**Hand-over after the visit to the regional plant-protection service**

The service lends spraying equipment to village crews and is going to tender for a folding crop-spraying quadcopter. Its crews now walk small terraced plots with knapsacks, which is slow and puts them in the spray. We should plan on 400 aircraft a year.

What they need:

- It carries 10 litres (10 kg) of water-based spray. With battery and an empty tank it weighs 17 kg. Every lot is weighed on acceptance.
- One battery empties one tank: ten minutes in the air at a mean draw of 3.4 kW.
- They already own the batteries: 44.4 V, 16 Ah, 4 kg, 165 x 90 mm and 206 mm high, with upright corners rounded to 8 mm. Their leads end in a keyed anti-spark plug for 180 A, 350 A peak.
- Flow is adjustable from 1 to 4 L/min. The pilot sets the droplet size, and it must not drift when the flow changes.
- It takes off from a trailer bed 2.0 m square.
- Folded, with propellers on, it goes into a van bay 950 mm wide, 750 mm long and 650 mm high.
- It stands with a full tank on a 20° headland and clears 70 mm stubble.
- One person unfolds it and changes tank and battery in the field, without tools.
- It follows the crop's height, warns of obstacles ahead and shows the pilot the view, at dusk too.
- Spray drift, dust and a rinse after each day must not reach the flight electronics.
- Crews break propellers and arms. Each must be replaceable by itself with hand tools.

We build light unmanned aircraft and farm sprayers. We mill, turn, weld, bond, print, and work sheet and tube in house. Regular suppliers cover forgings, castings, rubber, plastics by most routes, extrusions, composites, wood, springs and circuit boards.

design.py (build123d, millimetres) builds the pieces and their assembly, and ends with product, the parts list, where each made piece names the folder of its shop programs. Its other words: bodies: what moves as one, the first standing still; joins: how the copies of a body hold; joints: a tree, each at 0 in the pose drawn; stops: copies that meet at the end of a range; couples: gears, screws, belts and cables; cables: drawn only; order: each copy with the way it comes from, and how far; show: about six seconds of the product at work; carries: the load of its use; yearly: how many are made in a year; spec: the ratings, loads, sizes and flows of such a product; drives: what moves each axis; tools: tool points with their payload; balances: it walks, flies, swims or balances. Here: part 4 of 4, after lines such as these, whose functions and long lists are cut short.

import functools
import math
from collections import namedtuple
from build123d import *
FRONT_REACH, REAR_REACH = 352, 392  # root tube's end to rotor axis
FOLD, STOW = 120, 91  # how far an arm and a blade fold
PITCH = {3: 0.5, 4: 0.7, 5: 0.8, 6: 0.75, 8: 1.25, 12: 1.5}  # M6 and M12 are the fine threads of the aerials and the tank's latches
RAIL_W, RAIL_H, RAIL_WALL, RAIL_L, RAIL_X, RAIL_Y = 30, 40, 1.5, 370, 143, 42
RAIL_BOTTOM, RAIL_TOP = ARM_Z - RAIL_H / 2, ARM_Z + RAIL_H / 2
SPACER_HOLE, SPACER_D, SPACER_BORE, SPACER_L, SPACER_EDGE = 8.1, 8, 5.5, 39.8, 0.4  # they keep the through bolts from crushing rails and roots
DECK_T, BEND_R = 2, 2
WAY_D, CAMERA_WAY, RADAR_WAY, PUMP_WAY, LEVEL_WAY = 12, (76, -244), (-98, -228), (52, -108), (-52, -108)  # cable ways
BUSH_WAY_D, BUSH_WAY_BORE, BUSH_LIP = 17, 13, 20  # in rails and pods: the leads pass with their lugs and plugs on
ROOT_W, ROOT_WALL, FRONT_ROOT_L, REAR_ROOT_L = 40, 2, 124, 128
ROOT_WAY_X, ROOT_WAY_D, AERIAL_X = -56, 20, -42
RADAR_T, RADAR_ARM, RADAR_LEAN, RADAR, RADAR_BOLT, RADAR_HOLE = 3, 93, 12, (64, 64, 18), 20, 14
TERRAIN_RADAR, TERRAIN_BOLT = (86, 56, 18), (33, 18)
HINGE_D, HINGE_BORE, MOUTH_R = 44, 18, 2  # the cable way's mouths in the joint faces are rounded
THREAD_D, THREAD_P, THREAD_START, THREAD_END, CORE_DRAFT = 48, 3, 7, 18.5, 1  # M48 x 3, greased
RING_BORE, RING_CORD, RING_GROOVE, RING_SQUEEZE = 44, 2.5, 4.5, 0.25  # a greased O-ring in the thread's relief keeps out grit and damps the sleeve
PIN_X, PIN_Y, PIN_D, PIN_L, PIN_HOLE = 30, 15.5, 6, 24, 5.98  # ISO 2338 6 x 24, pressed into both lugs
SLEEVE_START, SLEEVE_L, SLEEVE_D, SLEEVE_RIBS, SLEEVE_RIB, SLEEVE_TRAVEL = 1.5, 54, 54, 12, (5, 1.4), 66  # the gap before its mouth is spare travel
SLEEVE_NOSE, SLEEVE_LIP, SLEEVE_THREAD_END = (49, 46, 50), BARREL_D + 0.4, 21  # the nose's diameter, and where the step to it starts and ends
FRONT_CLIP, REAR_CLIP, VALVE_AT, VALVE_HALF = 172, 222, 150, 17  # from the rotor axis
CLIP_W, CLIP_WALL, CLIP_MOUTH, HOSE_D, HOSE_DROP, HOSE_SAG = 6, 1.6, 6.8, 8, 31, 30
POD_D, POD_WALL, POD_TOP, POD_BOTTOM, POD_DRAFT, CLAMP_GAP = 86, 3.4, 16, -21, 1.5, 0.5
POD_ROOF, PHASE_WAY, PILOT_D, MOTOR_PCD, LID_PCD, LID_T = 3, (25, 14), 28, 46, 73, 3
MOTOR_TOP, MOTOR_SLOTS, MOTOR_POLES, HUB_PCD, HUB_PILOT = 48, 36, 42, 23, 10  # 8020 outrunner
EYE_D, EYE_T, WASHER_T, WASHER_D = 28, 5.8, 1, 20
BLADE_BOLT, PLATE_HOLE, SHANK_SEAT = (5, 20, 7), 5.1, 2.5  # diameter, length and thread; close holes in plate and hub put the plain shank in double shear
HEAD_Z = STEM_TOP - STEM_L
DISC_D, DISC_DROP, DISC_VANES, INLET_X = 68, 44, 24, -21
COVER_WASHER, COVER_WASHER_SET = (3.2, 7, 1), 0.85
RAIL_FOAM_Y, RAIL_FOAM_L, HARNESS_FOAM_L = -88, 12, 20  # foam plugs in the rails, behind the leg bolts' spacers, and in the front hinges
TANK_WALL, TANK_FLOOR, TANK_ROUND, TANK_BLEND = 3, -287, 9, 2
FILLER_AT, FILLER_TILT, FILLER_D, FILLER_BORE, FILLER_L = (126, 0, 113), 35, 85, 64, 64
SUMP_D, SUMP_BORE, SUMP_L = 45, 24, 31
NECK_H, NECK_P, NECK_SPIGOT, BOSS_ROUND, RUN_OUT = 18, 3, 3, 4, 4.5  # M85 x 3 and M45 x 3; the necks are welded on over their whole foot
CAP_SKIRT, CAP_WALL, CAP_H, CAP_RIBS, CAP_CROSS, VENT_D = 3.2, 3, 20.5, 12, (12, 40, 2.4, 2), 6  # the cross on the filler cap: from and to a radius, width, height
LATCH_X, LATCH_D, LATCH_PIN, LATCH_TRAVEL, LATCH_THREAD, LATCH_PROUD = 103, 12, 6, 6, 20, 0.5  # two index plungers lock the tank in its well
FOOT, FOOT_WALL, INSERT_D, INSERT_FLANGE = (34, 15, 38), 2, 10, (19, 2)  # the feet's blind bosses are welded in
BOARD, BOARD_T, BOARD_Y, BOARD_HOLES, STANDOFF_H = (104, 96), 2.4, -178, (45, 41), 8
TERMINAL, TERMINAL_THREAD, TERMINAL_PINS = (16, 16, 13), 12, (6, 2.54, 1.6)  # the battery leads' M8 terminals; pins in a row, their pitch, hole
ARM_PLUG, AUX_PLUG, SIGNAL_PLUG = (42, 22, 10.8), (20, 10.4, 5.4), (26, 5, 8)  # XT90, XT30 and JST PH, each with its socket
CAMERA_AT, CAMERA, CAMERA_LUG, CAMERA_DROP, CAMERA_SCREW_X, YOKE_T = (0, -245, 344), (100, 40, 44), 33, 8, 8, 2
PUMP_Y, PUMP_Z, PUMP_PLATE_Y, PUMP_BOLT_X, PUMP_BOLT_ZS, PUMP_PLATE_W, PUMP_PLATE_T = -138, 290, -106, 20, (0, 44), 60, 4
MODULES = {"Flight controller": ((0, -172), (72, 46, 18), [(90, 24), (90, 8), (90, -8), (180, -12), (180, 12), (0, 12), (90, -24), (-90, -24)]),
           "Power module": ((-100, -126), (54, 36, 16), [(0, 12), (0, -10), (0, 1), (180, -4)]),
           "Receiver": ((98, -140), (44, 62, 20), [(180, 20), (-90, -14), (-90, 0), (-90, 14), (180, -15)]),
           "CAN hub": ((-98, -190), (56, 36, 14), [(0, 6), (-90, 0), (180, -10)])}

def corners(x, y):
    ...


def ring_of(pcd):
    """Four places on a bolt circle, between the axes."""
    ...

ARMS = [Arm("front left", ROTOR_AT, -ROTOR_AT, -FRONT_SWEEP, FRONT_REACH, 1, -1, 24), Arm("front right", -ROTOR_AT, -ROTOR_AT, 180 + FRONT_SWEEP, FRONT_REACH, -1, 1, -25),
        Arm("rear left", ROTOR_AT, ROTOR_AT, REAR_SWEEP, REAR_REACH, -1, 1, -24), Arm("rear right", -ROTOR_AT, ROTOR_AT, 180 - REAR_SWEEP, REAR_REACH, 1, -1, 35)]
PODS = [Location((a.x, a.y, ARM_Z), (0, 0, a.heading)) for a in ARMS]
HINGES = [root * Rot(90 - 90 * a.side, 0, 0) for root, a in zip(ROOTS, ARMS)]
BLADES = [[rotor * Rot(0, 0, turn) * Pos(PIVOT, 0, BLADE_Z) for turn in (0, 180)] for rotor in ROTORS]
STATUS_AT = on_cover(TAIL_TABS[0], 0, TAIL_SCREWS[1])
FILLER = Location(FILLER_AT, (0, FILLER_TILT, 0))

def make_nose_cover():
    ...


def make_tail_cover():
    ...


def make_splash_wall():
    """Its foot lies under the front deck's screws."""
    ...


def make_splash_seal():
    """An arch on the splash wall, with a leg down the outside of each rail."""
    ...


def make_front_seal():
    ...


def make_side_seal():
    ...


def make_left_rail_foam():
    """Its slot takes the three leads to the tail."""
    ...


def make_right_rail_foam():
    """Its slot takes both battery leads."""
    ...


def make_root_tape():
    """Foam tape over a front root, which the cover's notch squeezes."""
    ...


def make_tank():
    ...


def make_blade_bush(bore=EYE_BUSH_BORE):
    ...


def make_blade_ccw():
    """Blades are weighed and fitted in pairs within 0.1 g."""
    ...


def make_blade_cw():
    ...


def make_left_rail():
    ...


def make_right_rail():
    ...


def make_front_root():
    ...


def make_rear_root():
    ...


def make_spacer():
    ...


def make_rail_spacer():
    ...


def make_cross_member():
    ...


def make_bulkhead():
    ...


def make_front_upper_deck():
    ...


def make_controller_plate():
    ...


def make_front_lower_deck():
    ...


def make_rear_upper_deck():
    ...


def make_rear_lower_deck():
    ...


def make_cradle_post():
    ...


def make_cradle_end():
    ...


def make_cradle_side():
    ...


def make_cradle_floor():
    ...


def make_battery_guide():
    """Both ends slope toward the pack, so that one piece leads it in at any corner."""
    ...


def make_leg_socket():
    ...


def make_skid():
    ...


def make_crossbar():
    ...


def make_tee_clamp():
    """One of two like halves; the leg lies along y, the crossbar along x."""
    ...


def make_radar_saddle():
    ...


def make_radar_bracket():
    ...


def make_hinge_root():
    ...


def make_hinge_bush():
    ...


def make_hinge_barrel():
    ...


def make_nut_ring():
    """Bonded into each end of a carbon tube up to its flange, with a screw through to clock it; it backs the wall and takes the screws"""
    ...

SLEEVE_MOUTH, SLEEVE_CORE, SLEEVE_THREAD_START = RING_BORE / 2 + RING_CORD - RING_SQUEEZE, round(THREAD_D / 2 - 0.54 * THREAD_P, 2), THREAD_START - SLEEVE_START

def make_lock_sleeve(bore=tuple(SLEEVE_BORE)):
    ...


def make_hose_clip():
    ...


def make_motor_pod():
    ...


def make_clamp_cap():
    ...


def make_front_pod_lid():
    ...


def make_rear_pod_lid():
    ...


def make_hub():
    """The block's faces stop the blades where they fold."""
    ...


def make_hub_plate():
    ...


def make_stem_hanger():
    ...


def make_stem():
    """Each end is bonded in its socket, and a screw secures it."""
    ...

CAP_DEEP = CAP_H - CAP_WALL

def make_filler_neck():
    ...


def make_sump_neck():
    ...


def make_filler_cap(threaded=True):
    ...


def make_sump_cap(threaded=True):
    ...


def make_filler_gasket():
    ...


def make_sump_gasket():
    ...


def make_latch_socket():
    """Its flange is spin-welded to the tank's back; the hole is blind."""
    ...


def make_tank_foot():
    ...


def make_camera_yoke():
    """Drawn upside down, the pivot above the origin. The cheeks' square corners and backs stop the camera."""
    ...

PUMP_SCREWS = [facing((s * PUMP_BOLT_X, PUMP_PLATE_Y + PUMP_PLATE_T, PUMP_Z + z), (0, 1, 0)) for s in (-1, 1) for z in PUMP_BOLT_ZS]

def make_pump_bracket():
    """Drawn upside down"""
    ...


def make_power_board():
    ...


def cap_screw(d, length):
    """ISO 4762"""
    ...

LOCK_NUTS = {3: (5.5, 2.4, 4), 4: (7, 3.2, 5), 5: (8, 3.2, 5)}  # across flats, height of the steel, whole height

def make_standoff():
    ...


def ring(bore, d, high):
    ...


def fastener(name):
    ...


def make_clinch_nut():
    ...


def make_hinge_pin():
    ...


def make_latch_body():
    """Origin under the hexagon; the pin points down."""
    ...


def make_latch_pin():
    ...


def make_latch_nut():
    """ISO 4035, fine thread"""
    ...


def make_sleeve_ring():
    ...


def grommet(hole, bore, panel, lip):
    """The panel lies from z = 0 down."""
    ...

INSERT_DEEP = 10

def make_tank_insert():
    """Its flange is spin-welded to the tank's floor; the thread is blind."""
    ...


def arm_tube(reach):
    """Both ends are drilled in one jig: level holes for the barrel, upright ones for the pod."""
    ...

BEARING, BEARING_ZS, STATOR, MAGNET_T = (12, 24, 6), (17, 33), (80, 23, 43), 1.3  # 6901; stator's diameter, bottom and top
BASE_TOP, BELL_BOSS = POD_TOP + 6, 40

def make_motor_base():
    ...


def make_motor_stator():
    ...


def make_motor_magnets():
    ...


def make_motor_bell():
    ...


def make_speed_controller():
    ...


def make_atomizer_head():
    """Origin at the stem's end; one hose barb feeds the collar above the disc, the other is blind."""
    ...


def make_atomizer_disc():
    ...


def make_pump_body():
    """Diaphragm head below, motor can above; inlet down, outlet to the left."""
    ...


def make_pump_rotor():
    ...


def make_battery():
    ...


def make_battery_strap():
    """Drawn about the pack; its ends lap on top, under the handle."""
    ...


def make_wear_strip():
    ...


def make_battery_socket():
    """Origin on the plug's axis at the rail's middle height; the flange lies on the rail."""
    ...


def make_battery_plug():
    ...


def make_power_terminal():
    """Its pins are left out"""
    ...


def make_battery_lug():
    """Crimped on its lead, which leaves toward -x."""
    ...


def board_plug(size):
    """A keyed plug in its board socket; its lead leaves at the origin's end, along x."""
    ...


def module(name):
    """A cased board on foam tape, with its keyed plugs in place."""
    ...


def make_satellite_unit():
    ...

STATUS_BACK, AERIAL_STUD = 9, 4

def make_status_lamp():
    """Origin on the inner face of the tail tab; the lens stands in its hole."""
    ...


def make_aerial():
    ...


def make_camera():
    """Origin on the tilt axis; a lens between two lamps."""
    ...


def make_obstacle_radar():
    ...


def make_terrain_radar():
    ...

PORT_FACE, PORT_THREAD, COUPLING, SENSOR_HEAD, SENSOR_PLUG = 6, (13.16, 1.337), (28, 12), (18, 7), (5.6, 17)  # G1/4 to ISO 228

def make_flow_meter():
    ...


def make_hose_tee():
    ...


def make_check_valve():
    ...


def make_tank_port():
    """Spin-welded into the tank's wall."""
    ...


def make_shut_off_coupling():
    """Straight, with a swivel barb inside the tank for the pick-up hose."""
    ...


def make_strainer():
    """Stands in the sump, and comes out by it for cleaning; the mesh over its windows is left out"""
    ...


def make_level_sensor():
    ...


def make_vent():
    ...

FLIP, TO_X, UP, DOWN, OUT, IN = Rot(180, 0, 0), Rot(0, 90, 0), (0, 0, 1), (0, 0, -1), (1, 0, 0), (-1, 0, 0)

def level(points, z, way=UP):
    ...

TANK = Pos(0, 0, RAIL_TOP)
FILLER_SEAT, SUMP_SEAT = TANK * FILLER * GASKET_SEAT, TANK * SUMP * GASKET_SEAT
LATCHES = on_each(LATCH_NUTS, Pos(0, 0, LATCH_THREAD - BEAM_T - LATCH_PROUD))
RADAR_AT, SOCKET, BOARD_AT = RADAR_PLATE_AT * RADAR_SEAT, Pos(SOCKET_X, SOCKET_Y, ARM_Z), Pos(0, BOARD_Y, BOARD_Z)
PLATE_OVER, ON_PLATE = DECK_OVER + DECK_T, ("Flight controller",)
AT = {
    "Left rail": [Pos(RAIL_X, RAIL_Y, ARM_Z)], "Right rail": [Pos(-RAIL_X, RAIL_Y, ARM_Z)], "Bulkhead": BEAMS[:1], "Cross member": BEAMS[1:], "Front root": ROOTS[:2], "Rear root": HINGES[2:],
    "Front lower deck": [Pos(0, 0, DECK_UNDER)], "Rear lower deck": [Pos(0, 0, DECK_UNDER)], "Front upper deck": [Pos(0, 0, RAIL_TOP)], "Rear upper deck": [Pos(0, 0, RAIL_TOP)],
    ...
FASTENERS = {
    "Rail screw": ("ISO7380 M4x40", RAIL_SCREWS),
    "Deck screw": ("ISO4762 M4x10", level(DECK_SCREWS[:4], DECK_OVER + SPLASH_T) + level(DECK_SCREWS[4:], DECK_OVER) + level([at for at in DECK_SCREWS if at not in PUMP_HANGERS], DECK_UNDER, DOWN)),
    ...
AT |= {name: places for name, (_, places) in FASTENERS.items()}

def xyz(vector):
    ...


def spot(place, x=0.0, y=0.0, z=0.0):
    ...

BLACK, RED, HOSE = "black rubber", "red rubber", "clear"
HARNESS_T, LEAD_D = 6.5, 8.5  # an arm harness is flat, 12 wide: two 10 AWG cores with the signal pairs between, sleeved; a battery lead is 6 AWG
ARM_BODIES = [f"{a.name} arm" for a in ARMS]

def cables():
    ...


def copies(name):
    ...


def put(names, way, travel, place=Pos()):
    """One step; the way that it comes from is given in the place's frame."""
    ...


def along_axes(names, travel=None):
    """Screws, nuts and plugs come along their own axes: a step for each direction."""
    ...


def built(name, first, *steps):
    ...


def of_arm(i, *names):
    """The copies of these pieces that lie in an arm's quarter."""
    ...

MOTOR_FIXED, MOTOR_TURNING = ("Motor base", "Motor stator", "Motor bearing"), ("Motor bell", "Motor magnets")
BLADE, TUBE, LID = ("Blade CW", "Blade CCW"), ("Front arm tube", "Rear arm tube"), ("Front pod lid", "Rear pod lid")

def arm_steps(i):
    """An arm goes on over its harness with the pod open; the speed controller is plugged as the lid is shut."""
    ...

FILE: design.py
def order():
    screws = lambda *names: [step for name in names for step in along_axes(copies(name))]
    return [
        *[built(f"post {k}", f"Cradle post-{k}", put(f"Battery guide-{k}", OUT, 15, at), *along_axes(copies("Guide screw")[2 * k - 2:2 * k])) for k, at in enumerate(AT["Battery guide"], 1)],
        *[built(f"latch {k}", [f"Latch body-{k}", f"Latch pin-{k}"], put(f"Latch nut-{k}", (0, -1, 0), 30)) for k in (1, 2)],
        {"put": ["Cross member-1"]}, *[put(f"@latch {k}", (0, 1, 0), 20) for k in (1, 2)], *[put(f"@post {k}", (0, 1, 0), 20) for k in range(1, 5)], put("Cross member-2", (0, 1, 0), 20), *screws("Post screw"),
        built("right rail", "Right rail-1", put("Battery socket-1", IN, 15), *screws("Socket screw"), *along_axes(copies("Socket nut"), RAIL_W + 5)),
        put("@right rail", IN, 20), put("Left rail-1", OUT, 20), *along_axes(copies("Rail spacer"), RAIL_W + 5), *screws("Rail screw"),
        put(["Left rail foam-1", "Right rail foam-1"], (0, -1, 0), 65), *screws("Rail grommet"),
        built("board", "Power board-1", put(copies("Power terminal") + copies("Arm plug") + copies("Supply plug") + copies("Signal plug"), UP, 10)),
        built("front floor", "Front lower deck-1", *along_axes(copies("Front clinch nut"), 5), put(copies("Floor grommet") + copies("Level grommet"), UP, 10), put(copies("Standoff"), UP, 10), *along_axes(copies("Board screw")[:4]), put("@board", UP, 30),
              *along_axes(copies("Board screw")[4:])),
        built("rear floor", "Rear lower deck-1", *along_axes(copies("Rear clinch nut"), 5), put("Status lamp-1", DOWN, 10, STATUS_AT)),
        put(["@front floor"], DOWN, 60), put(["@rear floor"], DOWN, 170), put(["Bulkhead-1", *copies("Front root"), *copies("Rear root")], UP, 60), *along_axes(copies("Root grommet"), 5),
        *along_axes(copies("Wear strip")), put(copies("Root tape"), UP, 45), put(["Front seal-1", *copies("Side seal")], UP, 45), put(copies("Aerial"), DOWN, 15),
        put(copies("Battery lug"), UP, 10), *screws("Lug screw"),
        put(copies("Spacer"), UP, SPACER_L + 5), built("front deck", "Front upper deck-1", put(copies("Plate clinch nut"), DOWN, 5)), put("@front deck", UP, 20), put("Rear upper deck-1", UP, 20),
        put(copies("Deck grommet"), UP, 10), put("Splash wall-1", UP, 20), *screws("Deck screw"), put(copies("Leg socket"), DOWN, 20), *screws("Leg bolt", "Root bolt", "Root nut"), put("Splash seal-1", UP, 110),
        *along_axes(copies("Cradle end") + copies("Cradle side"), 15), put("Cradle floor-1", DOWN, 15), *screws("Cradle screw"),
        built("pump", "Pump bracket-1", put(["Pump body-1", "Pump rotor-1"], (0, -1, 0), 20), *screws("Pump screw")), put("@pump", DOWN, 20), *screws("Bracket screw"),
        put(["Flow meter-1", "Hose tee-1"], DOWN, 20), *screws("Plumbing screw"),
        put("Camera yoke-1", DOWN, 20), *screws("Yoke screw"), put(copies("Camera washer"), DOWN, 20), put("Camera-1", DOWN, 30), *screws("Camera bolt", "Camera nut"),
        built("radar", "Radar bracket-1", put("Obstacle radar-1", UP, 15, RADAR_AT), put("Terrain radar-1", DOWN, 20), *screws("Radar screw")),
        built("landing gear", "Crossbar-1", put("@radar", DOWN, 80), put(copies("Radar saddle"), UP, 25), *screws("Saddle screw"),
              put("Skid-1", OUT, 30), put("Skid-2", IN, 30), *along_axes(copies("Tee clamp"), 20), *screws("Tee screw")),
        put("@landing gear", DOWN, 290), *screws("Skid bolt", "Skid nut"),
        *[step for i in range(4) for step in arm_steps(i)],
        put("Controller plate-1", UP, 20), *screws("Plate screw"), put([f"{name}-1" for name in (*MODULES, "Satellite unit")], UP, 20), put(["Nose cover-1", "Tail cover-1"], UP, 110), *screws("Cover washer", "Cover screw"),
        built("filler cap", "Filler cap-1", put("Filler gasket-1", DOWN, CAP_H, FILLER), put("Vent-1", UP, 10, FILLER)), built("sump cap", "Sump cap-1", put("Sump gasket-1", UP, CAP_H)),
        built("tank", "Tank-1", *along_axes(["Filler neck-1", "Sump neck-1"]), put(copies("Tank insert"), DOWN, 15), put(copies("Tank foot"), DOWN, 15), *along_axes(copies("Foot screw"), 55), *along_axes(copies("Tank port"), 50),
              *along_axes(copies("Latch socket"), 15), *along_axes(["Shut-off coupling-1", "Level sensor-1"], 90), put("Strainer-1", DOWN, 60), put("@sump cap", DOWN, 25), put("@filler cap", UP, 25, FILLER)),
        put("@tank", UP, 420) | {"aside": {pin: [0, LATCH_TRAVEL, 0] for pin in copies("Latch pin")}},
        put("Battery-1", UP, 260), {"put": ["Battery strap-1"], "in_place": "tied"}, put("Battery plug-1", UP, 30)]


SLEEVE_TURNS = 360 * SLEEVE_TRAVEL / THREAD_P  # a sleeve leaves its thread after four turns and is slid the rest of the way
SLEEVE_STOPS = [a.reach - clip - CLIP_W / 2 - SLEEVE_START - SLEEVE_L for a, clip in zip(ARMS, [FRONT_CLIP] * 2 + [REAR_CLIP] * 2)]  # a hose clip keeps it from sliding to the pod
ROTOR_TURNS = 4 * 360

def arm_bodies(i):
    carried = ["Hinge barrel", "Hinge bush", "Nut ring", "Barrel screw", *TUBE, "Hose clip", "Clip screw", "Check valve", "Motor pod", "Pod grommet", "Clamp cap", "Clamp screw", "Clock screw", *LID, "Lid screw", "Lid clinch nut", "Speed controller",
               "Motor screw", *MOTOR_FIXED, "Stem hanger", "Hanger screw", "Stem", "Stem screw", "Atomizer head"]
    bodies = {"arm": of_arm(i, *carried), "sleeve": of_arm(i, "Lock sleeve"),
              "rotor": of_arm(i, *MOTOR_TURNING, "Hub", "Hub plate", "Hub screw", "Blade bolt", "Lower blade washer", "Upper blade washer"),
              "blade 1": of_arm(i, *BLADE, "Blade bush")[::2], "blade 2": of_arm(i, *BLADE, "Blade bush")[1::2], "disc": of_arm(i, "Atomizer disc")}
    return {f"{ARMS[i].name} {body}": members for body, members in bodies.items() if members}


def stowed(i):
    """The hub square to the arm, and both blades laid along it."""
    a = ARMS[i]
    return {f"{a.name} rotor": a.spin * (a.heading + 90 - a.blades) % 360, f"{a.name} blade 1": 90, f"{a.name} blade 2": -90}


def joint(name, on, place, axis=UP, kind="hinge", **more):
    return {"name": name, "type": kind, "on": on, "moves": name, "at": xyz(place.position), "axis": xyz(axis), **more}


def arm_joints(i):
    a, arm = ARMS[i], ARM_BODIES[i]
    joints = [joint(arm, "frame", HINGES[i] * Pos(PIN_X, PIN_Y, 0), (0, 0, a.side), range=[0, FOLD], after={f"{a.name} sleeve.turn": SLEEVE_TURNS, **stowed(i)}),
              joint(f"{a.name} sleeve", arm, AT["Lock sleeve"][i], HINGES[i].x_axis.direction, "turn-slide", range={"slide": [0, SLEEVE_STOPS[i]], "turn": [0, 360 * SLEEVE_STOPS[i] / THREAD_P]}),
              joint(f"{a.name} rotor", arm, PODS[i] * Pos(0, 0, BEARING_ZS[1]), (0, 0, a.spin))]
    joints += [joint(f"{a.name} blade {k + 1}", f"{a.name} rotor", BLADES[i][k], range=[-STOW, STOW], holds_by=[of_arm(i, "Upper blade washer")[k], blade]) for k, blade in enumerate(of_arm(i, *BLADE))]
    return joints + ([joint(f"{a.name} disc", arm, PODS[i] * Pos(0, 0, HEAD_Z - DISC_DROP / 2))] if i > 1 else [])


def arm_joins(i):
    pairs = [(["Hinge bush"], ["Hinge barrel"], "press"), (["Hinge pin"], ["Hinge root"], "press"), (["Nut ring"], TUBE, "glue"), (TUBE, ["Hinge barrel"], "glue"),
             (["Hose clip", "Motor pod"], TUBE, "clamp"), (["Speed controller"], LID, "glue"), (["Lid clinch nut"], LID, "press"), (["Stem hanger", "Atomizer head"], ["Stem"], "glue")]
    valves = [[valve, of_arm(i, "Hose clip")[-1], "snap"] for valve in of_arm(i, "Check valve")]
    eyes = [[blade, bush, "overmould"] for blade, bush in zip(of_arm(i, *BLADE), of_arm(i, "Blade bush"))]
    return [[copy, *of_arm(i, *other), how] for names, other, how in pairs for copy in of_arm(i, *names)] + valves + eyes


def show():
    each = lambda what, value, arms=ARMS: {f"{a.name} {what}": value for a in arms}
    parked = {name: value + ROTOR_TURNS * name.endswith("rotor") for i in range(4) for name, value in stowed(i).items()}
    spraying = {**each("rotor", ROTOR_TURNS), **each("disc", 2 * ROTOR_TURNS, ARMS[2:]), "pump": ROTOR_TURNS, "camera": 60}
    return [{"move": spraying, "seconds": 3, "steady": True, "light": True}, {"move": {**parked, "camera": 0}, "seconds": 1}, {"move": each("sleeve.turn", SLEEVE_TURNS), "seconds": 0.7},
            {"move": each("arm", FOLD, ARMS[2:]), "seconds": 0.8}, {"move": each("arm", FOLD, ARMS[:2]), "seconds": 0.8}]


# ---------------------------------------------------------------- what each piece is
def thread(d, pitch, place, length, male=False):
    """From the place, against its z axis."""
    return {"male": male, "d": d, "pitch": pitch, "from": xyz(place.position), "to": xyz(spot(place, z=-length))}


def taps(d, places, length):
    return [thread(d, PITCH[d], at, length) for at in places]


def bought(name, material, finish, grams, **more):
    return {"bought": name, "material": material, "finish": finish, "grams": grams, **more}


ANODISED, DARK, YELLOW, STAINLESS = "#1c1c1e anodised aluminium", "black plastic", "#f2d400 plastic", "stainless steel 304"
MADE = {
    ("aluminium 6061-T6", ANODISED): ["Left rail", "Right rail", "Bulkhead", "Cross member", "Front root", "Rear root", "Cradle post", "Leg socket", "Skid", "Hinge root", "Hinge barrel", "Hub", "Stem"],
    ("aluminium 6061-T4", ANODISED): ["Crossbar"],
    ("aluminium 6061-T6", "aluminium"): ["Spacer", "Rail spacer", "Nut ring", "Stem hanger"],
    ("brass C360", "brass"): ["Hinge bush", "Blade bush"],
    ("aluminium 5052-H32", ANODISED): ["Front lower deck", "Rear lower deck", "Front upper deck", "Rear upper deck", "Controller plate", "Cradle end", "Cradle side", "Cradle floor", "Radar saddle", "Radar bracket",
                                   "Front pod lid", "Rear pod lid", "Hub plate", "Pump bracket", "Camera yoke", "Splash wall"],
    ("aluminium A380", "black paint"): ["Motor pod", "Clamp cap"],
    ("PA6-GF30", DARK): ["Tee clamp", "Lock sleeve", "Blade CW", "Blade CCW"],
    ("PA6", DARK): ["Hose clip"],
    ("acetal (POM)", DARK): ["Battery guide"],
    ("foam", BLACK): ["Splash seal", "Front seal", "Side seal"],  # closed-cell EPDM, self-adhesive
    ("PP", DARK): ["Filler cap", "Sump cap", "Tank foot"],
    ("ABS", YELLOW): ["Nose cover", "Tail cover"],
    ("HDPE", "white plastic"): ["Tank", "Filler neck", "Sump neck", "Latch socket"],
    ("rubber EPDM", BLACK): ["Filler gasket", "Sump gasket"],
    ("FR4", "green plastic"): ["Power board"],
}
MADE_THREADS = {
    "Hinge root": [thread(THREAD_D, THREAD_P, Pos(THREAD_END, 0, 0) * TO_X, THREAD_END - THREAD_START, True)],
    "Lock sleeve": [thread(THREAD_D, THREAD_P, Pos(0, 0, SLEEVE_THREAD_END), SLEEVE_THREAD_END - SLEEVE_THREAD_START)],
    **{f"{end} neck": [thread(d, NECK_P, Pos(), NECK_H, True)] for end, d in (("Filler", FILLER_D), ("Sump", SUMP_D))},
    **{f"{end} cap": [thread(d, NECK_P, FLIP, CAP_DEEP - RUN_OUT)] for end, d in (("Filler", FILLER_D), ("Sump", SUMP_D))}}
MOTOR = "brushless outrunner motor 8020, 120 rpm/V, 44.4 V, 3 kW peak, 36 slots and 42 poles, N42SH magnets, 0.2 mm electrical steel laminations, two sealed 6901 bearings"
ATOMIZER = "centrifugal atomizer with brushless motor and driver, 12S, 360 W, 20,000 rpm, 3 L/min, IP55"
PUMP = "diaphragm pump with brushless motor and driver, 12S, 60 W, 5 L/min, 4.8 bar"
MAIN_PLUG = "keyed anti-spark battery connector for 6 AWG, 180 A, 350 A peak"
LATCH = f"index plunger M{LATCH_D}x{PITCH[LATCH_D]}, pin {LATCH_PIN}, travel {LATCH_TRAVEL}, with rest position"
GROMMET, CABLE_BUSH = "rubber grommet for a {0} mm hole, {0} x {1}, {2} mm panel", "rubber cable bush with narrow lips, hole {0}, bore {1}, wall {2}"
GROMMETS = {"Deck grommet": ((WAY_D, 8, DECK_T, 15), GROMMET, 0.8), "Floor grommet": ((WAY_D, 4, DECK_T, 15), GROMMET, 1.1), "Level grommet": ((WAY_D, 2.5, DECK_T, 15), GROMMET, 1.2),
            "Root grommet": ((ROOT_WAY_D, 15, ROOT_WALL, 25), GROMMET, 1.99),
            "Rail grommet": ((BUSH_WAY_D, BUSH_WAY_BORE, RAIL_WALL, BUSH_LIP), CABLE_BUSH, 1), "Pod grommet": ((BUSH_WAY_D, BUSH_WAY_BORE, 5, BUSH_LIP), CABLE_BUSH, 1.4)}
BOUGHT = {
    "Front arm tube": bought("carbon fibre tube 35 x 32, 258 long, drilled", "carbon fibre", DARK, 63), "Rear arm tube": bought("carbon fibre tube 35 x 32, 298 long, drilled", "carbon fibre", DARK, 73),
    "Hinge pin": {"bought": f"ISO2338 {PIN_D}x{PIN_L}", "material": STAINLESS}, "Sleeve ring": {"bought": f"ORING {RING_BORE}x{RING_CORD}"},
    "Latch body": bought(LATCH, "zinc steel", "zinc steel", 16, threads=[thread(LATCH_D, PITCH[LATCH_D], Pos(0, 0, -1), LATCH_THREAD - 1, True)]), "Latch pin": bought(LATCH, "steel pin with a PA6 knob", DARK, 16),
    "Latch nut": {"bought": f"ISO4035 M{LATCH_D}x{PITCH[LATCH_D]}", "material": STAINLESS}, "Wear strip": bought("self-adhesive nylon wear strip 30 x 3, 60 long", "PA6", DARK, 6),
    "Battery strap": bought("hook-and-loop battery strap 25 x 700", "nylon webbing", "light grey plastic", 18, flexible=True),
    "Root tape": bought("self-adhesive closed-cell EPDM foam tape 16 x 2", "foam", BLACK, 1),
    "Left rail foam": bought("soft closed-cell EPDM foam plug 30 x 40 x 12, cut out for the left rail's cables", "foam", BLACK, 2, flexible=True),
    "Right rail foam": bought("soft closed-cell EPDM foam plug 30 x 40 x 12, cut out for the right rail's cables", "foam", BLACK, 2, flexible=True),
    "Harness foam": bought("soft closed-cell EPDM foam plug, 20 across and 20 long, cut out for an arm harness", "foam", BLACK, 0.8, flexible=True),
    "Blade bolt": bought("folding propeller bolt M5 x 20, socket head, plain shank 13 long, 12.9 zinc flake, with locking patch", "alloy steel 42CrMo4", "zinc steel", 5.2,
                         threads=[thread(BLADE_BOLT[0], PITCH[5], Pos(0, 0, BLADE_BOLT[2] - BLADE_BOLT[1]), BLADE_BOLT[2], True)]),
    "Motor base": bought(MOTOR, "aluminium 6061-T6", ANODISED, 70, threads=taps(4, level(ring_of(MOTOR_PCD), POD_TOP, DOWN), BASE_TOP - POD_TOP)),
    "Motor stator": bought(MOTOR, "copper", "copper", 350), "Motor bearing": bought(MOTOR, "steel", "steel", 11), "Motor magnets": bought(MOTOR, "steel", "#1c1c1e paint", 105),
    "Motor bell": bought(MOTOR, "aluminium 6061-T6", ANODISED, 95, threads=taps(3, level(ring_of(HUB_PCD), MOTOR_TOP), 7.5)),
    "Speed controller": bought("potted brushless speed controller, 14S, 80 A, 120 A peak, with position lamps and a fused atomizer output", "aluminium 6061-T6", DARK, 110),
    "Lower blade washer": bought("PTFE washer 5.2 x 20 x 1", "PTFE", "white plastic", 0.6), "Upper blade washer": bought("PTFE washer 5.2 x 20 x 1", "PTFE", "white plastic", 0.6),
    "Atomizer head": bought(ATOMIZER, "aluminium 6061-T6", "aluminium", 170),
    "Atomizer disc": bought(ATOMIZER, "PA6-GF30", DARK, 45),
    "Pump body": bought(PUMP, "PA6-GF30", DARK, 250, threads=taps(4, [AT["Pump body"][0].inverse() * at * Pos(0, 0, -PUMP_PLATE_T) for at in PUMP_SCREWS], 8)), "Pump rotor": bought(PUMP, "steel", "steel", 90),
    "Flow meter": bought("turbine flow meter, 0.5 to 5 L/min, 5 V pulse output, push-in for 10 mm hose", "POM", DARK, 35), "Hose tee": bought("push-in tee 10 to 2 x 8 mm, with mounting foot", "POM", DARK, 14),
    "Check valve": bought("in-line anti-drip check valve for 8 mm hose, 0.5 bar, with a 1.6 mm metering orifice", "POM", DARK, 6),
    "Strainer": bought("weighted suction strainer, 50 mesh, barb for 10 mm hose", "PP", "white plastic", 12),
    "Tank port": bought("spin-weld tank fitting G1/4", "HDPE", "white plastic", 2, threads=[thread(*PORT_THREAD, Pos(0, 0, PORT_FACE), PORT_FACE + TANK_WALL)]),
    "Shut-off coupling": bought("quick shut-off coupling G1/4 with dip-hose barb and sealing ring, for 12 mm hose", "POM", DARK, 14, threads=[thread(*PORT_THREAD, Pos(), 7, True)]),
    "Level sensor": bought("optical level sensor G1/4 with sealing ring and keyed plug, 5 V 20 mA", "PC", DARK, 5, threads=[thread(*PORT_THREAD, Pos(), 7, True)]),
    "Vent": bought("pull-in breather valve for a 6 mm hole", "silicone", BLACK, 0.5, flexible=True),
    "Tank insert": bought("spin-weld blind boss with a moulded-in stainless M4 nut", "HDPE", "white plastic", 2.6, threads=taps(4, [FLIP * Pos(0, 0, INSERT_FLANGE[1])], INSERT_DEEP)),
    "Battery": bought("lithium polymer pack 12S, 44.4 V, 16 Ah, 25 C, with protection board, 300 A fuse and thermistor", "ABS", "light grey plastic", 4000),
    "Battery socket": bought(MAIN_PLUG + ", panel socket", "PA6-GF30", DARK, 45), "Battery plug": bought(MAIN_PLUG + ", plug", "PA6-GF30", "orange plastic", 30),
    **{name: bought(kind.format(*size), "rubber", BLACK, grams, flexible=True) for name, (size, kind, grams) in GROMMETS.items()},
    "Standoff": bought(f"hexagon standoff M3 x {STANDOFF_H}, female-female, 5.5 across flats, brass", "brass", "brass", 1.41, threads=taps(3, [FLIP, Pos(0, 0, STANDOFF_H)], STANDOFF_H / 2)),
    "Power terminal": bought("through-hole power terminal M8, 36 pins, tinned brass, 350 A", "brass", "steel", 24, threads=taps(8, [Pos(0, 0, TERMINAL[2])], TERMINAL_THREAD)),
    "Battery lug": bought("crimp cable lug DIN 46235 8-16, tinned copper, sleeved", "copper", "steel", 12),
    "Arm plug": bought("XT90PW board socket with its plug, 90 A", "PA6", "yellow plastic", 16), "Supply plug": bought("XT30PW board socket with its plug, 15 A", "PA6", "yellow plastic", 3),
    "Signal plug": bought("JST PH board header with its plug, 12 way", "PA6", "white plastic", 1),
    "Flight controller": bought("agricultural flight controller with gyroscopes, accelerometers and barometer, 5 V 5 W", "aluminium 6061-T6", ANODISED, 90),
    "Power module": bought("power module, 11 to 65 V in, 5 V 3 A and 12 V 3 A out, fused, with voltage sensing", "aluminium 6061-T6", ANODISED, 45),
    "Receiver": bought("radio control, telemetry and video receiver, 2.4 GHz, 12 V 4 W", "aluminium 6061-T6", ANODISED, 70), "CAN hub": bought("CAN hub, 12 V", "ABS", DARK, 30),
    "Satellite unit": bought("GNSS receiver with compass, 5 V, IP67, with sealed plug", "ABS", DARK, 45), "Status lamp": bought("RGB status lamp, 5 V 1 W", "ABS", DARK, 10),
    "Aerial": bought("whip aerial 2.4 GHz, with M6 x 0.75 stud, pigtail and MMCX plug", "ABS", DARK, 12, threads=[thread(6, PITCH[6], Pos(0, 0, AERIAL_STUD), AERIAL_STUD, True)]),
    "Camera": bought("FPV camera 1080p, 120 degrees, with two lamps, 12 V 10 W", "ABS", DARK, 110), "Camera washer": {"bought": "NYLON M4"},
    "Obstacle radar": bought("obstacle radar 24 GHz, CAN, 12 V 2 W", "ABS", DARK, 90, threads=taps(3, level(corners(RADAR_BOLT, RADAR_BOLT), 0, DOWN), 10)),
    "Terrain radar": bought("terrain radar 24 GHz, CAN, 12 V 2 W", "ABS", DARK, 95, threads=taps(3, level(corners(*TERRAIN_BOLT), 0, DOWN), 10)),
    "Cover washer": bought("silicone washer 3.2 x 7 x 1", "silicone", "clear", 0.04),
    **{f"{where} clinch nut": {"bought": "CLINCH M3", "material": STAINLESS} for where in ("Front", "Rear", "Plate", "Lid")},
    # Screws in metal threads are set with medium threadlocker, which is not listed as a join
    **{name: {"bought": size, "material": STAINLESS, "finish": "steel"} for name, (size, _) in FASTENERS.items()},
    "Root nut": bought("self-locking hexagon nut DIN 985 M5", STAINLESS, "steel", 1.4, threads=taps(5, [FLIP], LOCK_NUTS[5][2])),
}


def pieces():
    made = {name: {"folder": name.lower().replace(" ", "_"), "material": material, "finish": finish} for (material, finish), names in MADE.items() for name in names}
    made["Hose clip"]["flexible"] = True
    return made | {name: made[name] | {"threads": threads} for name, threads in MADE_THREADS.items()} | BOUGHT


if __name__ == "__main__":
    standard = {name: fastener(size) for name, (size, _) in FASTENERS.items()}
    cross_member = make_cross_member()
    front_root = make_front_root()
    rear_root = make_rear_root()
    spacer = make_spacer()
    plate_clinch_nut = make_clinch_nut()
    cover_washer = ring(*COVER_WASHER)
    cradle_post = make_cradle_post()
    cradle_end = make_cradle_end()
    cradle_side = make_cradle_side()
    leg_socket = make_leg_socket()
    skid = make_skid()
    tee_clamp = make_tee_clamp()
    radar_saddle = make_radar_saddle()
    hinge_root = make_hinge_root()
    hinge_barrel = make_hinge_barrel()
    hinge_pin = make_hinge_pin()
    hinge_bush = make_hinge_bush()
    sleeve_ring = make_sleeve_ring()
    lock_sleeve = make_lock_sleeve()
    nut_ring = make_nut_ring()
    front_arm_tube = arm_tube(FRONT_REACH)
    rear_arm_tube = arm_tube(REAR_REACH)
    hose_clip = make_hose_clip()
    check_valve = make_check_valve()
    motor_pod = make_motor_pod()
    clamp_cap = make_clamp_cap()
    front_pod_lid = make_front_pod_lid()
    rear_pod_lid = make_rear_pod_lid()
    speed_controller = make_speed_controller()
    motor_base = make_motor_base()
    motor_stator = make_motor_stator()
    motor_bearing = ring(BEARING[0] + 0.04, *BEARING[1:])
    motor_bell = make_motor_bell()
    motor_magnets = make_motor_magnets()
    hub = make_hub()
    hub_plate = make_hub_plate()
    blade_cw = make_blade_cw()
    blade_ccw = make_blade_ccw()
    blade_bolt = cap_screw(*BLADE_BOLT[:2])
    pod_grommet = grommet(*GROMMETS["Pod grommet"][0])
    lower_blade_washer = ring(5.2, WASHER_D, WASHER_T)
    upper_blade_washer = ring(5.2, WASHER_D, WASHER_T)
    stem_hanger = make_stem_hanger()
    stem = make_stem()
    atomizer_head = make_atomizer_head()
    atomizer_disc = make_atomizer_disc()
    tank_port = make_tank_port()
    tank_insert = make_tank_insert()
    tank_foot = make_tank_foot()
    rail_grommet = grommet(*GROMMETS["Rail grommet"][0])
    deck_grommet = grommet(*GROMMETS["Deck grommet"][0])
    floor_grommet = grommet(*GROMMETS["Floor grommet"][0])
    harness_foam = ring(HARNESS_T, HINGE_BORE, HARNESS_FOAM_L)
    root_grommet = grommet(*GROMMETS["Root grommet"][0])
    standoff = make_standoff()
    arm_plug = board_plug(ARM_PLUG)
    supply_plug = board_plug(AUX_PLUG)
    aerial = make_aerial()
    camera_washer = ring(4.3, 9, 0.8)
    front_clinch_nut = make_clinch_nut()
    rear_clinch_nut = make_clinch_nut()
    rail_spacer = make_rail_spacer()
    side_seal = make_side_seal()
    root_tape = make_root_tape()
    battery_guide = make_battery_guide()
    latch_body = make_latch_body()
    latch_pin = make_latch_pin()
    latch_nut = make_latch_nut()
    latch_socket = make_latch_socket()
    wear_strip = make_wear_strip()
    blade_bush = make_blade_bush()
    power_terminal = make_power_terminal()
    battery_lug = make_battery_lug()
    lid_clinch_nut = make_clinch_nut()
    assembly = Compound(children=[
        AT["Left rail"][0] * make_left_rail(),  # Left rail-1
        AT["Right rail"][0] * make_right_rail(),  # Right rail-1
        AT["Bulkhead"][0] * make_bulkhead(),  # Bulkhead-1
        *[at * cross_member for at in AT["Cross member"]],  # Cross member
        *[at * front_root for at in AT["Front root"]],  # Front root
        *[at * rear_root for at in AT["Rear root"]],  # Rear root
        AT["Front lower deck"][0] * make_front_lower_deck(),  # Front lower deck-1
        AT["Rear lower deck"][0] * make_rear_lower_deck(),  # Rear lower deck-1
        AT["Front upper deck"][0] * make_front_upper_deck(),  # Front upper deck-1
        AT["Rear upper deck"][0] * make_rear_upper_deck(),  # Rear upper deck-1
        *[at * spacer for at in AT["Spacer"]],  # Spacer
        *[at * rail_spacer for at in AT["Rail spacer"]],  # Rail spacer
        AT["Controller plate"][0] * make_controller_plate(),  # Controller plate-1
        *[at * plate_clinch_nut for at in AT["Plate clinch nut"]],  # Plate clinch nut
        AT["Nose cover"][0] * make_nose_cover(),  # Nose cover-1
        AT["Tail cover"][0] * make_tail_cover(),  # Tail cover-1
        *[at * cover_washer for at in AT["Cover washer"]],  # Cover washer
        AT["Splash wall"][0] * make_splash_wall(),  # Splash wall-1
        AT["Splash seal"][0] * make_splash_seal(),  # Splash seal-1
        AT["Front seal"][0] * make_front_seal(),  # Front seal-1
        *[at * side_seal for at in AT["Side seal"]],  # Side seal
        *[at * root_tape for at in AT["Root tape"]],  # Root tape
        *[at * cradle_post for at in AT["Cradle post"]],  # Cradle post
        *[at * cradle_end for at in AT["Cradle end"]],  # Cradle end
        *[at * cradle_side for at in AT["Cradle side"]],  # Cradle side
        AT["Cradle floor"][0] * make_cradle_floor(),  # Cradle floor-1
        *[at * battery_guide for at in AT["Battery guide"]],  # Battery guide
        AT["Battery strap"][0] * make_battery_strap(),  # Battery strap-1
        *[at * leg_socket for at in AT["Leg socket"]],  # Leg socket
        *[at * skid for at in AT["Skid"]],  # Skid
        AT["Crossbar"][0] * make_crossbar(),  # Crossbar-1
        *[at * tee_clamp for at in AT["Tee clamp"]],  # Tee clamp
        *[at * radar_saddle for at in AT["Radar saddle"]],  # Radar saddle
        AT["Radar bracket"][0] * make_radar_bracket(),  # Radar bracket-1
        AT["Obstacle radar"][0] * make_obstacle_radar(),  # Obstacle radar-1
        AT["Terrain radar"][0] * make_terrain_radar(),  # Terrain radar-1
        *[at * hinge_root for at in AT["Hinge root"]],  # Hinge root
        *[at * hinge_barrel for at in AT["Hinge barrel"]],  # Hinge barrel
        *[at * hinge_pin for at in AT["Hinge pin"]],  # Hinge pin
        *[at * hinge_bush for at in AT["Hinge bush"]],  # Hinge bush
        *[at * sleeve_ring for at in AT["Sleeve ring"]],  # Sleeve ring
        *[at * lock_sleeve for at in AT["Lock sleeve"]],  # Lock sleeve
        *[at * nut_ring for at in AT["Nut ring"]],  # Nut ring
        *[at * front_arm_tube for at in AT["Front arm tube"]],  # Front arm tube
        *[at * rear_arm_tube for at in AT["Rear arm tube"]],  # Rear arm tube
        *[at * hose_clip for at in AT["Hose clip"]],  # Hose clip
        *[at * check_valve for at in AT["Check valve"]],  # Check valve
        *[at * motor_pod for at in AT["Motor pod"]],  # Motor pod
        *[at * clamp_cap for at in AT["Clamp cap"]],  # Clamp cap
        *[at * front_pod_lid for at in AT["Front pod lid"]],  # Front pod lid
        *[at * rear_pod_lid for at in AT["Rear pod lid"]],  # Rear pod lid
        *[at * lid_clinch_nut for at in AT["Lid clinch nut"]],  # Lid clinch nut
        *[at * speed_controller for at in AT["Speed controller"]],  # Speed controller
        *[at * motor_base for at in AT["Motor base"]],  # Motor base
        *[at * motor_stator for at in AT["Motor stator"]],  # Motor stator
        *[at * motor_bearing for at in AT["Motor bearing"]],  # Motor bearing
        *[at * motor_bell for at in AT["Motor bell"]],  # Motor bell
        *[at * motor_magnets for at in AT["Motor magnets"]],  # Motor magnets
        *[at * hub for at in AT["Hub"]],  # Hub
        *[at * hub_plate for at in AT["Hub plate"]],  # Hub plate
        *[at * blade_cw for at in AT["Blade CW"]],  # Blade CW
        *[at * blade_ccw for at in AT["Blade CCW"]],  # Blade CCW
        *[at * blade_bush for at in AT["Blade bush"]],  # Blade bush
        *[at * blade_bolt for at in AT["Blade bolt"]],  # Blade bolt
        *[at * pod_grommet for at in AT["Pod grommet"]],  # Pod grommet
        *[at * lower_blade_washer for at in AT["Lower blade washer"]],  # Lower blade washer
        *[at * upper_blade_washer for at in AT["Upper blade washer"]],  # Upper blade washer
        *[at * stem_hanger for at in AT["Stem hanger"]],  # Stem hanger
        *[at * stem for at in AT["Stem"]],  # Stem
        *[at * atomizer_head for at in AT["Atomizer head"]],  # Atomizer head
        *[at * atomizer_disc for at in AT["Atomizer disc"]],  # Atomizer disc
        AT["Tank"][0] * make_tank(),  # Tank-1
        AT["Filler neck"][0] * make_filler_neck(),  # Filler neck-1
        AT["Sump neck"][0] * make_sump_neck(),  # Sump neck-1
        AT["Filler gasket"][0] * make_filler_gasket(),  # Filler gasket-1
        AT["Filler cap"][0] * make_filler_cap(),  # Filler cap-1
        AT["Vent"][0] * make_vent(),  # Vent-1
        AT["Sump gasket"][0] * make_sump_gasket(),  # Sump gasket-1
        AT["Sump cap"][0] * make_sump_cap(),  # Sump cap-1
        *[at * tank_port for at in AT["Tank port"]],  # Tank port
        AT["Shut-off coupling"][0] * make_shut_off_coupling(),  # Shut-off coupling-1
        AT["Level sensor"][0] * make_level_sensor(),  # Level sensor-1
        *[at * tank_insert for at in AT["Tank insert"]],  # Tank insert
        *[at * tank_foot for at in AT["Tank foot"]],  # Tank foot
        AT["Strainer"][0] * make_strainer(),  # Strainer-1
        *[at * latch_body for at in AT["Latch body"]],  # Latch body
        *[at * latch_pin for at in AT["Latch pin"]],  # Latch pin
        *[at * latch_nut for at in AT["Latch nut"]],  # Latch nut
        *[at * latch_socket for at in AT["Latch socket"]],  # Latch socket
        *[at * wear_strip for at in AT["Wear strip"]],  # Wear strip
        AT["Pump bracket"][0] * make_pump_bracket(),  # Pump bracket-1
        AT["Pump body"][0] * make_pump_body(),  # Pump body-1
        AT["Pump rotor"][0] * make_pump_rotor(),  # Pump rotor-1
        AT["Flow meter"][0] * make_flow_meter(),  # Flow meter-1
        AT["Hose tee"][0] * make_hose_tee(),  # Hose tee-1
        AT["Battery"][0] * make_battery(),  # Battery-1
        AT["Battery socket"][0] * make_battery_socket(),  # Battery socket-1
        AT["Battery plug"][0] * make_battery_plug(),  # Battery plug-1
        *[at * rail_grommet for at in AT["Rail grommet"]],  # Rail grommet
        *[at * deck_grommet for at in AT["Deck grommet"]],  # Deck grommet
        *[at * floor_grommet for at in AT["Floor grommet"]],  # Floor grommet
        AT["Level grommet"][0] * grommet(*GROMMETS["Level grommet"][0]),  # Level grommet-1
        AT["Left rail foam"][0] * make_left_rail_foam(),  # Left rail foam-1
        AT["Right rail foam"][0] * make_right_rail_foam(),  # Right rail foam-1
        *[at * harness_foam for at in AT["Harness foam"]],  # Harness foam
        *[at * root_grommet for at in AT["Root grommet"]],  # Root grommet
        AT["Power board"][0] * make_power_board(),  # Power board-1
        *[at * standoff for at in AT["Standoff"]],  # Standoff
        *[at * power_terminal for at in AT["Power terminal"]],  # Power terminal
        *[at * battery_lug for at in AT["Battery lug"]],  # Battery lug
        *[at * arm_plug for at in AT["Arm plug"]],  # Arm plug
        *[at * supply_plug for at in AT["Supply plug"]],  # Supply plug
        AT["Signal plug"][0] * board_plug(SIGNAL_PLUG),  # Signal plug-1
        AT["Flight controller"][0] * module("Flight controller"),  # Flight controller-1
        AT["Power module"][0] * module("Power module"),  # Power module-1
        AT["Receiver"][0] * module("Receiver"),  # Receiver-1
        AT["CAN hub"][0] * module("CAN hub"),  # CAN hub-1
        AT["Satellite unit"][0] * make_satellite_unit(),  # Satellite unit-1
        AT["Status lamp"][0] * make_status_lamp(),  # Status lamp-1
        *[at * aerial for at in AT["Aerial"]],  # Aerial
        AT["Camera"][0] * make_camera(),  # Camera-1
        AT["Camera yoke"][0] * make_camera_yoke(),  # Camera yoke-1
        *[at * camera_washer for at in AT["Camera washer"]],  # Camera washer
        *[at * front_clinch_nut for at in AT["Front clinch nut"]],  # Front clinch nut
        *[at * rear_clinch_nut for at in AT["Rear clinch nut"]],  # Rear clinch nut
        *[at * standard["Rail screw"] for at in AT["Rail screw"]],  # Rail screw
        *[at * standard["Deck screw"] for at in AT["Deck screw"]],  # Deck screw
        *[at * standard["Bracket screw"] for at in AT["Bracket screw"]],  # Bracket screw
        *[at * standard["Plate screw"] for at in AT["Plate screw"]],  # Plate screw
        *[at * standard["Leg bolt"] for at in AT["Leg bolt"]],  # Leg bolt
        *[at * standard["Root bolt"] for at in AT["Root bolt"]],  # Root bolt
        *[at * standard["Root nut"] for at in AT["Root nut"]],  # Root nut
        *[at * standard["Plug screw"] for at in AT["Plug screw"]],  # Plug screw
        *[at * standard["Long plug screw"] for at in AT["Long plug screw"]],  # Long plug screw
        *[at * standard["Post screw"] for at in AT["Post screw"]],  # Post screw
        *[at * standard["Cradle screw"] for at in AT["Cradle screw"]],  # Cradle screw
        *[at * standard["Guide screw"] for at in AT["Guide screw"]],  # Guide screw
        *[at * standard["Skid bolt"] for at in AT["Skid bolt"]],  # Skid bolt
        *[at * standard["Skid nut"] for at in AT["Skid nut"]],  # Skid nut
        *[at * standard["Tee screw"] for at in AT["Tee screw"]],  # Tee screw
        *[at * standard["Saddle screw"] for at in AT["Saddle screw"]],  # Saddle screw
        *[at * standard["Radar screw"] for at in AT["Radar screw"]],  # Radar screw
        *[at * standard["Barrel screw"] for at in AT["Barrel screw"]],  # Barrel screw
        *[at * standard["Clamp screw"] for at in AT["Clamp screw"]],  # Clamp screw
        *[at * standard["Clock screw"] for at in AT["Clock screw"]],  # Clock screw
        *[at * standard["Motor screw"] for at in AT["Motor screw"]],  # Motor screw
        *[at * standard["Lid screw"] for at in AT["Lid screw"]],  # Lid screw
        *[at * standard["Hub screw"] for at in AT["Hub screw"]],  # Hub screw
        *[at * standard["Clip screw"] for at in AT["Clip screw"]],  # Clip screw
        *[at * standard["Hanger screw"] for at in AT["Hanger screw"]],  # Hanger screw
        *[at * standard["Stem screw"] for at in AT["Stem screw"]],  # Stem screw
        *[at * standard["Foot screw"] for at in AT["Foot screw"]],  # Foot screw
        *[at * standard["Pump screw"] for at in AT["Pump screw"]],  # Pump screw
        *[at * standard["Plumbing screw"] for at in AT["Plumbing screw"]],  # Plumbing screw
        *[at * standard["Socket screw"] for at in AT["Socket screw"]],  # Socket screw
        *[at * standard["Socket nut"] for at in AT["Socket nut"]],  # Socket nut
        *[at * standard["Board screw"] for at in AT["Board screw"]],  # Board screw
        *[at * standard["Lug screw"] for at in AT["Lug screw"]],  # Lug screw
        *[at * standard["Yoke screw"] for at in AT["Yoke screw"]],  # Yoke screw
        *[at * standard["Camera bolt"] for at in AT["Camera bolt"]],  # Camera bolt
        *[at * standard["Camera nut"] for at in AT["Camera nut"]],  # Camera nut
        *[at * standard["Cover screw"] for at in AT["Cover screw"]],  # Cover screw
    ])

product = {
    "name": "Folding spray quadcopter, 10 litres",
    "yearly": 400,
    "pieces": pieces(),
    "bodies": {"frame": ["Left rail-1"], **{name: members for i in range(4) for name, members in arm_bodies(i).items()},
               "left tank latch": ["Latch pin-1"], "right tank latch": ["Latch pin-2"], "pump": ["Pump rotor-1"], "camera": ["Camera-1"], "filler cap": ["Filler cap-1", "Filler gasket-1", "Vent-1"]},
    "joins": [*[join for i in range(4) for join in arm_joins(i)],
              *[[copy, deck, "press"] for where, deck in (("Front", "Front lower deck-1"), ("Rear", "Rear lower deck-1"), ("Plate", "Front upper deck-1")) for copy in copies(f"{where} clinch nut")],
              # the modules and the lamp stick on foam tape
              *[[f"{name}-1", "Controller plate-1" if name in ON_PLATE else "Front upper deck-1", "glue"] for name in MODULES],
              ["Satellite unit-1", "Rear upper deck-1", "glue"], ["Status lamp-1", "Rear lower deck-1", "glue"], ["Splash seal-1", "Splash wall-1", "glue"],
              *[[copy, "Front lower deck-1", "glue"] for copy in ("Front seal-1", *copies("Side seal"))], *[[f"Root tape-{k}", f"Front root-{k}", "glue"] for k in (1, 2)],
              *[[copy, "Bulkhead-1", "glue"] for copy in copies("Wear strip")],
              ["Left rail foam-1", "Left rail-1", "press"], ["Right rail foam-1", "Right rail-1", "press"], *[[f"Harness foam-{k}", f"Hinge root-{k}", "press"] for k in (1, 2)],
              # only the sockets are soldered; each is drawn in one with its plug
              *[[copy, "Power board-1", "solder"] for name in ("Power terminal", "Arm plug", "Supply plug", "Signal plug") for copy in copies(name)],
              *[[copy, "Tank-1", "weld"] for copy in ("Filler neck-1", "Sump neck-1", *copies("Tank port"), *copies("Tank insert"), *copies("Latch socket"))],  # spin welds
              *[[f"Tee clamp-{2 * k + 1}", tube, "clamp"] for k in (0, 1) for tube in (f"Skid-{k + 1}", "Crossbar-1")], *[[copy, "Crossbar-1", "clamp"] for copy in copies("Radar saddle")],
              # tank and battery stand on their seats; two latches and a strap keep them from lifting
              ["Tank-1", "Left rail-1", "rests"], ["Tank-1", "Right rail-1", "rests"], ["Battery-1", "Cradle floor-1", "rests"], ["Strainer-1", "Sump cap-1", "rests"],
              ["Battery strap-1", "Battery-1", "tie"], ["Battery strap-1", "Cradle floor-1", "tie"],
              ["Battery plug-1", "Battery socket-1", "press"]],  # its sprung contacts hold it, and it is pulled by hand
    "joints": [*[each for i in range(4) for each in arm_joints(i)], joint("pump", "frame", Pos(0, PUMP_Y, PUMP_Z + 16)),
               *[joint(f"{side} tank latch", "frame", at, at.z_axis.direction, "slide", range=[0, LATCH_TRAVEL], holds_by=[f"Latch body-{k}", f"Latch pin-{k}"])
                 for k, (side, at) in enumerate(zip(("left", "right"), LATCHES), 1)],
               joint("camera", "frame", Pos(*CAMERA_AT), OUT, range=[0, 90], holds_by=["Camera washer-1", "Camera-1"]),
               joint("filler cap", "frame", FILLER_SEAT, FILLER.z_axis.direction, "screw", pitch=NECK_P, range=[0, 360 * CAP_H / NECK_P], comes_out=True)],
    # A sleeve turns and slides on its arm, and screws onto the root while the arm stands open.
    "couples": [{"follows": f"{a.name} sleeve.slide", "drive": f"{a.name} sleeve.turn", "ratio": THREAD_P / 360, "between": of_arm(i, "Lock sleeve", "Hinge root")} for i, a in enumerate(ARMS)],
    "stops": [{"joint": arm, "at": at, "between": of_arm(i, "Hinge barrel", "Hinge root")} for i, arm in enumerate(ARM_BODIES) for at in (0, FOLD)]
             + [{"joint": f"{a.name} sleeve.slide", "at": at, "between": of_arm(i, "Lock sleeve", other)[:2]}
                for i, a in enumerate(ARMS) for at, other in ((0, "Hinge barrel"), (SLEEVE_STOPS[i], "Hose clip"))],
    # A rotor gives 71 N at 3,250 rpm and 2.6 N m (hover at 29 kg), and 132 N at 4,400 rpm and 4.7 N m.
    "drives": [*[{"joint": f"{a.name} rotor", "by": of_arm(i, "Motor stator", "Motor magnets"), "rated": 3.4, "peak": 6, "speed": 26400} for i, a in enumerate(ARMS)],
               *[{"joint": f"{ARMS[i].name} disc", "by": of_arm(i, "Atomizer head", "Atomizer disc"), "rated": 0.1, "peak": 0.17, "speed": 120000} for i in (2, 3)],
               {"joint": "pump", "by": ["Pump body-1", "Pump rotor-1"], "rated": 0.11, "peak": 0.2, "speed": 21000}],
    "tools": [{"on": "Tank-1", "at": [0, 0, RAIL_TOP + TANK_FLOOR / 3], "payload_kg": 10}],
    "balances": True,  # it flies
    "carries": [{"on": ["Tank-1"], "newtons": 100}],
    # Rails: 44.4 V from the battery through the anti-spark plug, the only isolator, and two 6 AWG leads, bolted to the power board's terminals:
    #   105 A loaded and spraying, 156 A at the drives' rating, 240 A at full thrust and 290 A at the motors' peak, for which plug, terminals and board are sized.
    #   5 V 3 A and 12 V 3 A from the power module, which the board feeds through a fuse and an XT30 plug.
    #   5 V goes by one lead to the flight controller; 12 V by one to the receiver (1.2 A with the camera) and one to the CAN hub (0.4 A with the radars).
    # Rotor motors: one speed controller in each pod, three phase leads to the stator; an XT90 plug (68 A at peak, 76 A behind) and a harness through root, hinge and tube.
    #   They sense the rotor's position electrically, so there are no encoders and no brakes; the radio's disarm command stops all drives.
    # Atomizers: their own drivers, 8 A each from the rear speed controllers' fused outputs, by a lead down the stem. Pump: its own driver, 1.4 A through a fuse and an XT30 plug.
    # Flight controller: PWM commands by one cable to the board's header; leads to power module, receiver, satellite unit, CAN hub, level sensor, flow meter and status lamp.
    # Receiver: two aerial leads, and the camera's video and supply. CAN hub: terrain radar, and from it the obstacle radar.
    # Hoses: strainer in the sump, shut-off coupling, pump, flow meter, tee, and a check valve with its orifice before each atomizer.
    # A harness ends in two bullet plugs and a signal plug, staggered so that they pass every bush one after the other.
    # Plugs inside the pods and the cable ties along rails and leg are left out
    "cables": cables(),
    "order": order(),
    "show": show(),
    "spec": {"grams": 17000,  # 13 kg net and a 4 kg battery; the centre of mass lies 21 mm behind the rotors' centre with a full tank, 38 with an empty one
             "volts": 44.4, "watts": 3400, "run_hours": 0.17,
             "loads": [{"on": f"Motor pod-{i + 1}", "newtons": 132, "way": list(UP), "at": xyz(spot(PODS[i], z=POD_TOP))} for i in (0, 2)],
             "flows": [{"of": "water", "bar": 0.04, "in": xyz(spot(TANK * FILLER, z=-NECK_H)), "out": xyz(spot(AT["Shut-off coupling"][0], z=COUPLING[0] - 2)), "bore": 1.2}]},
}
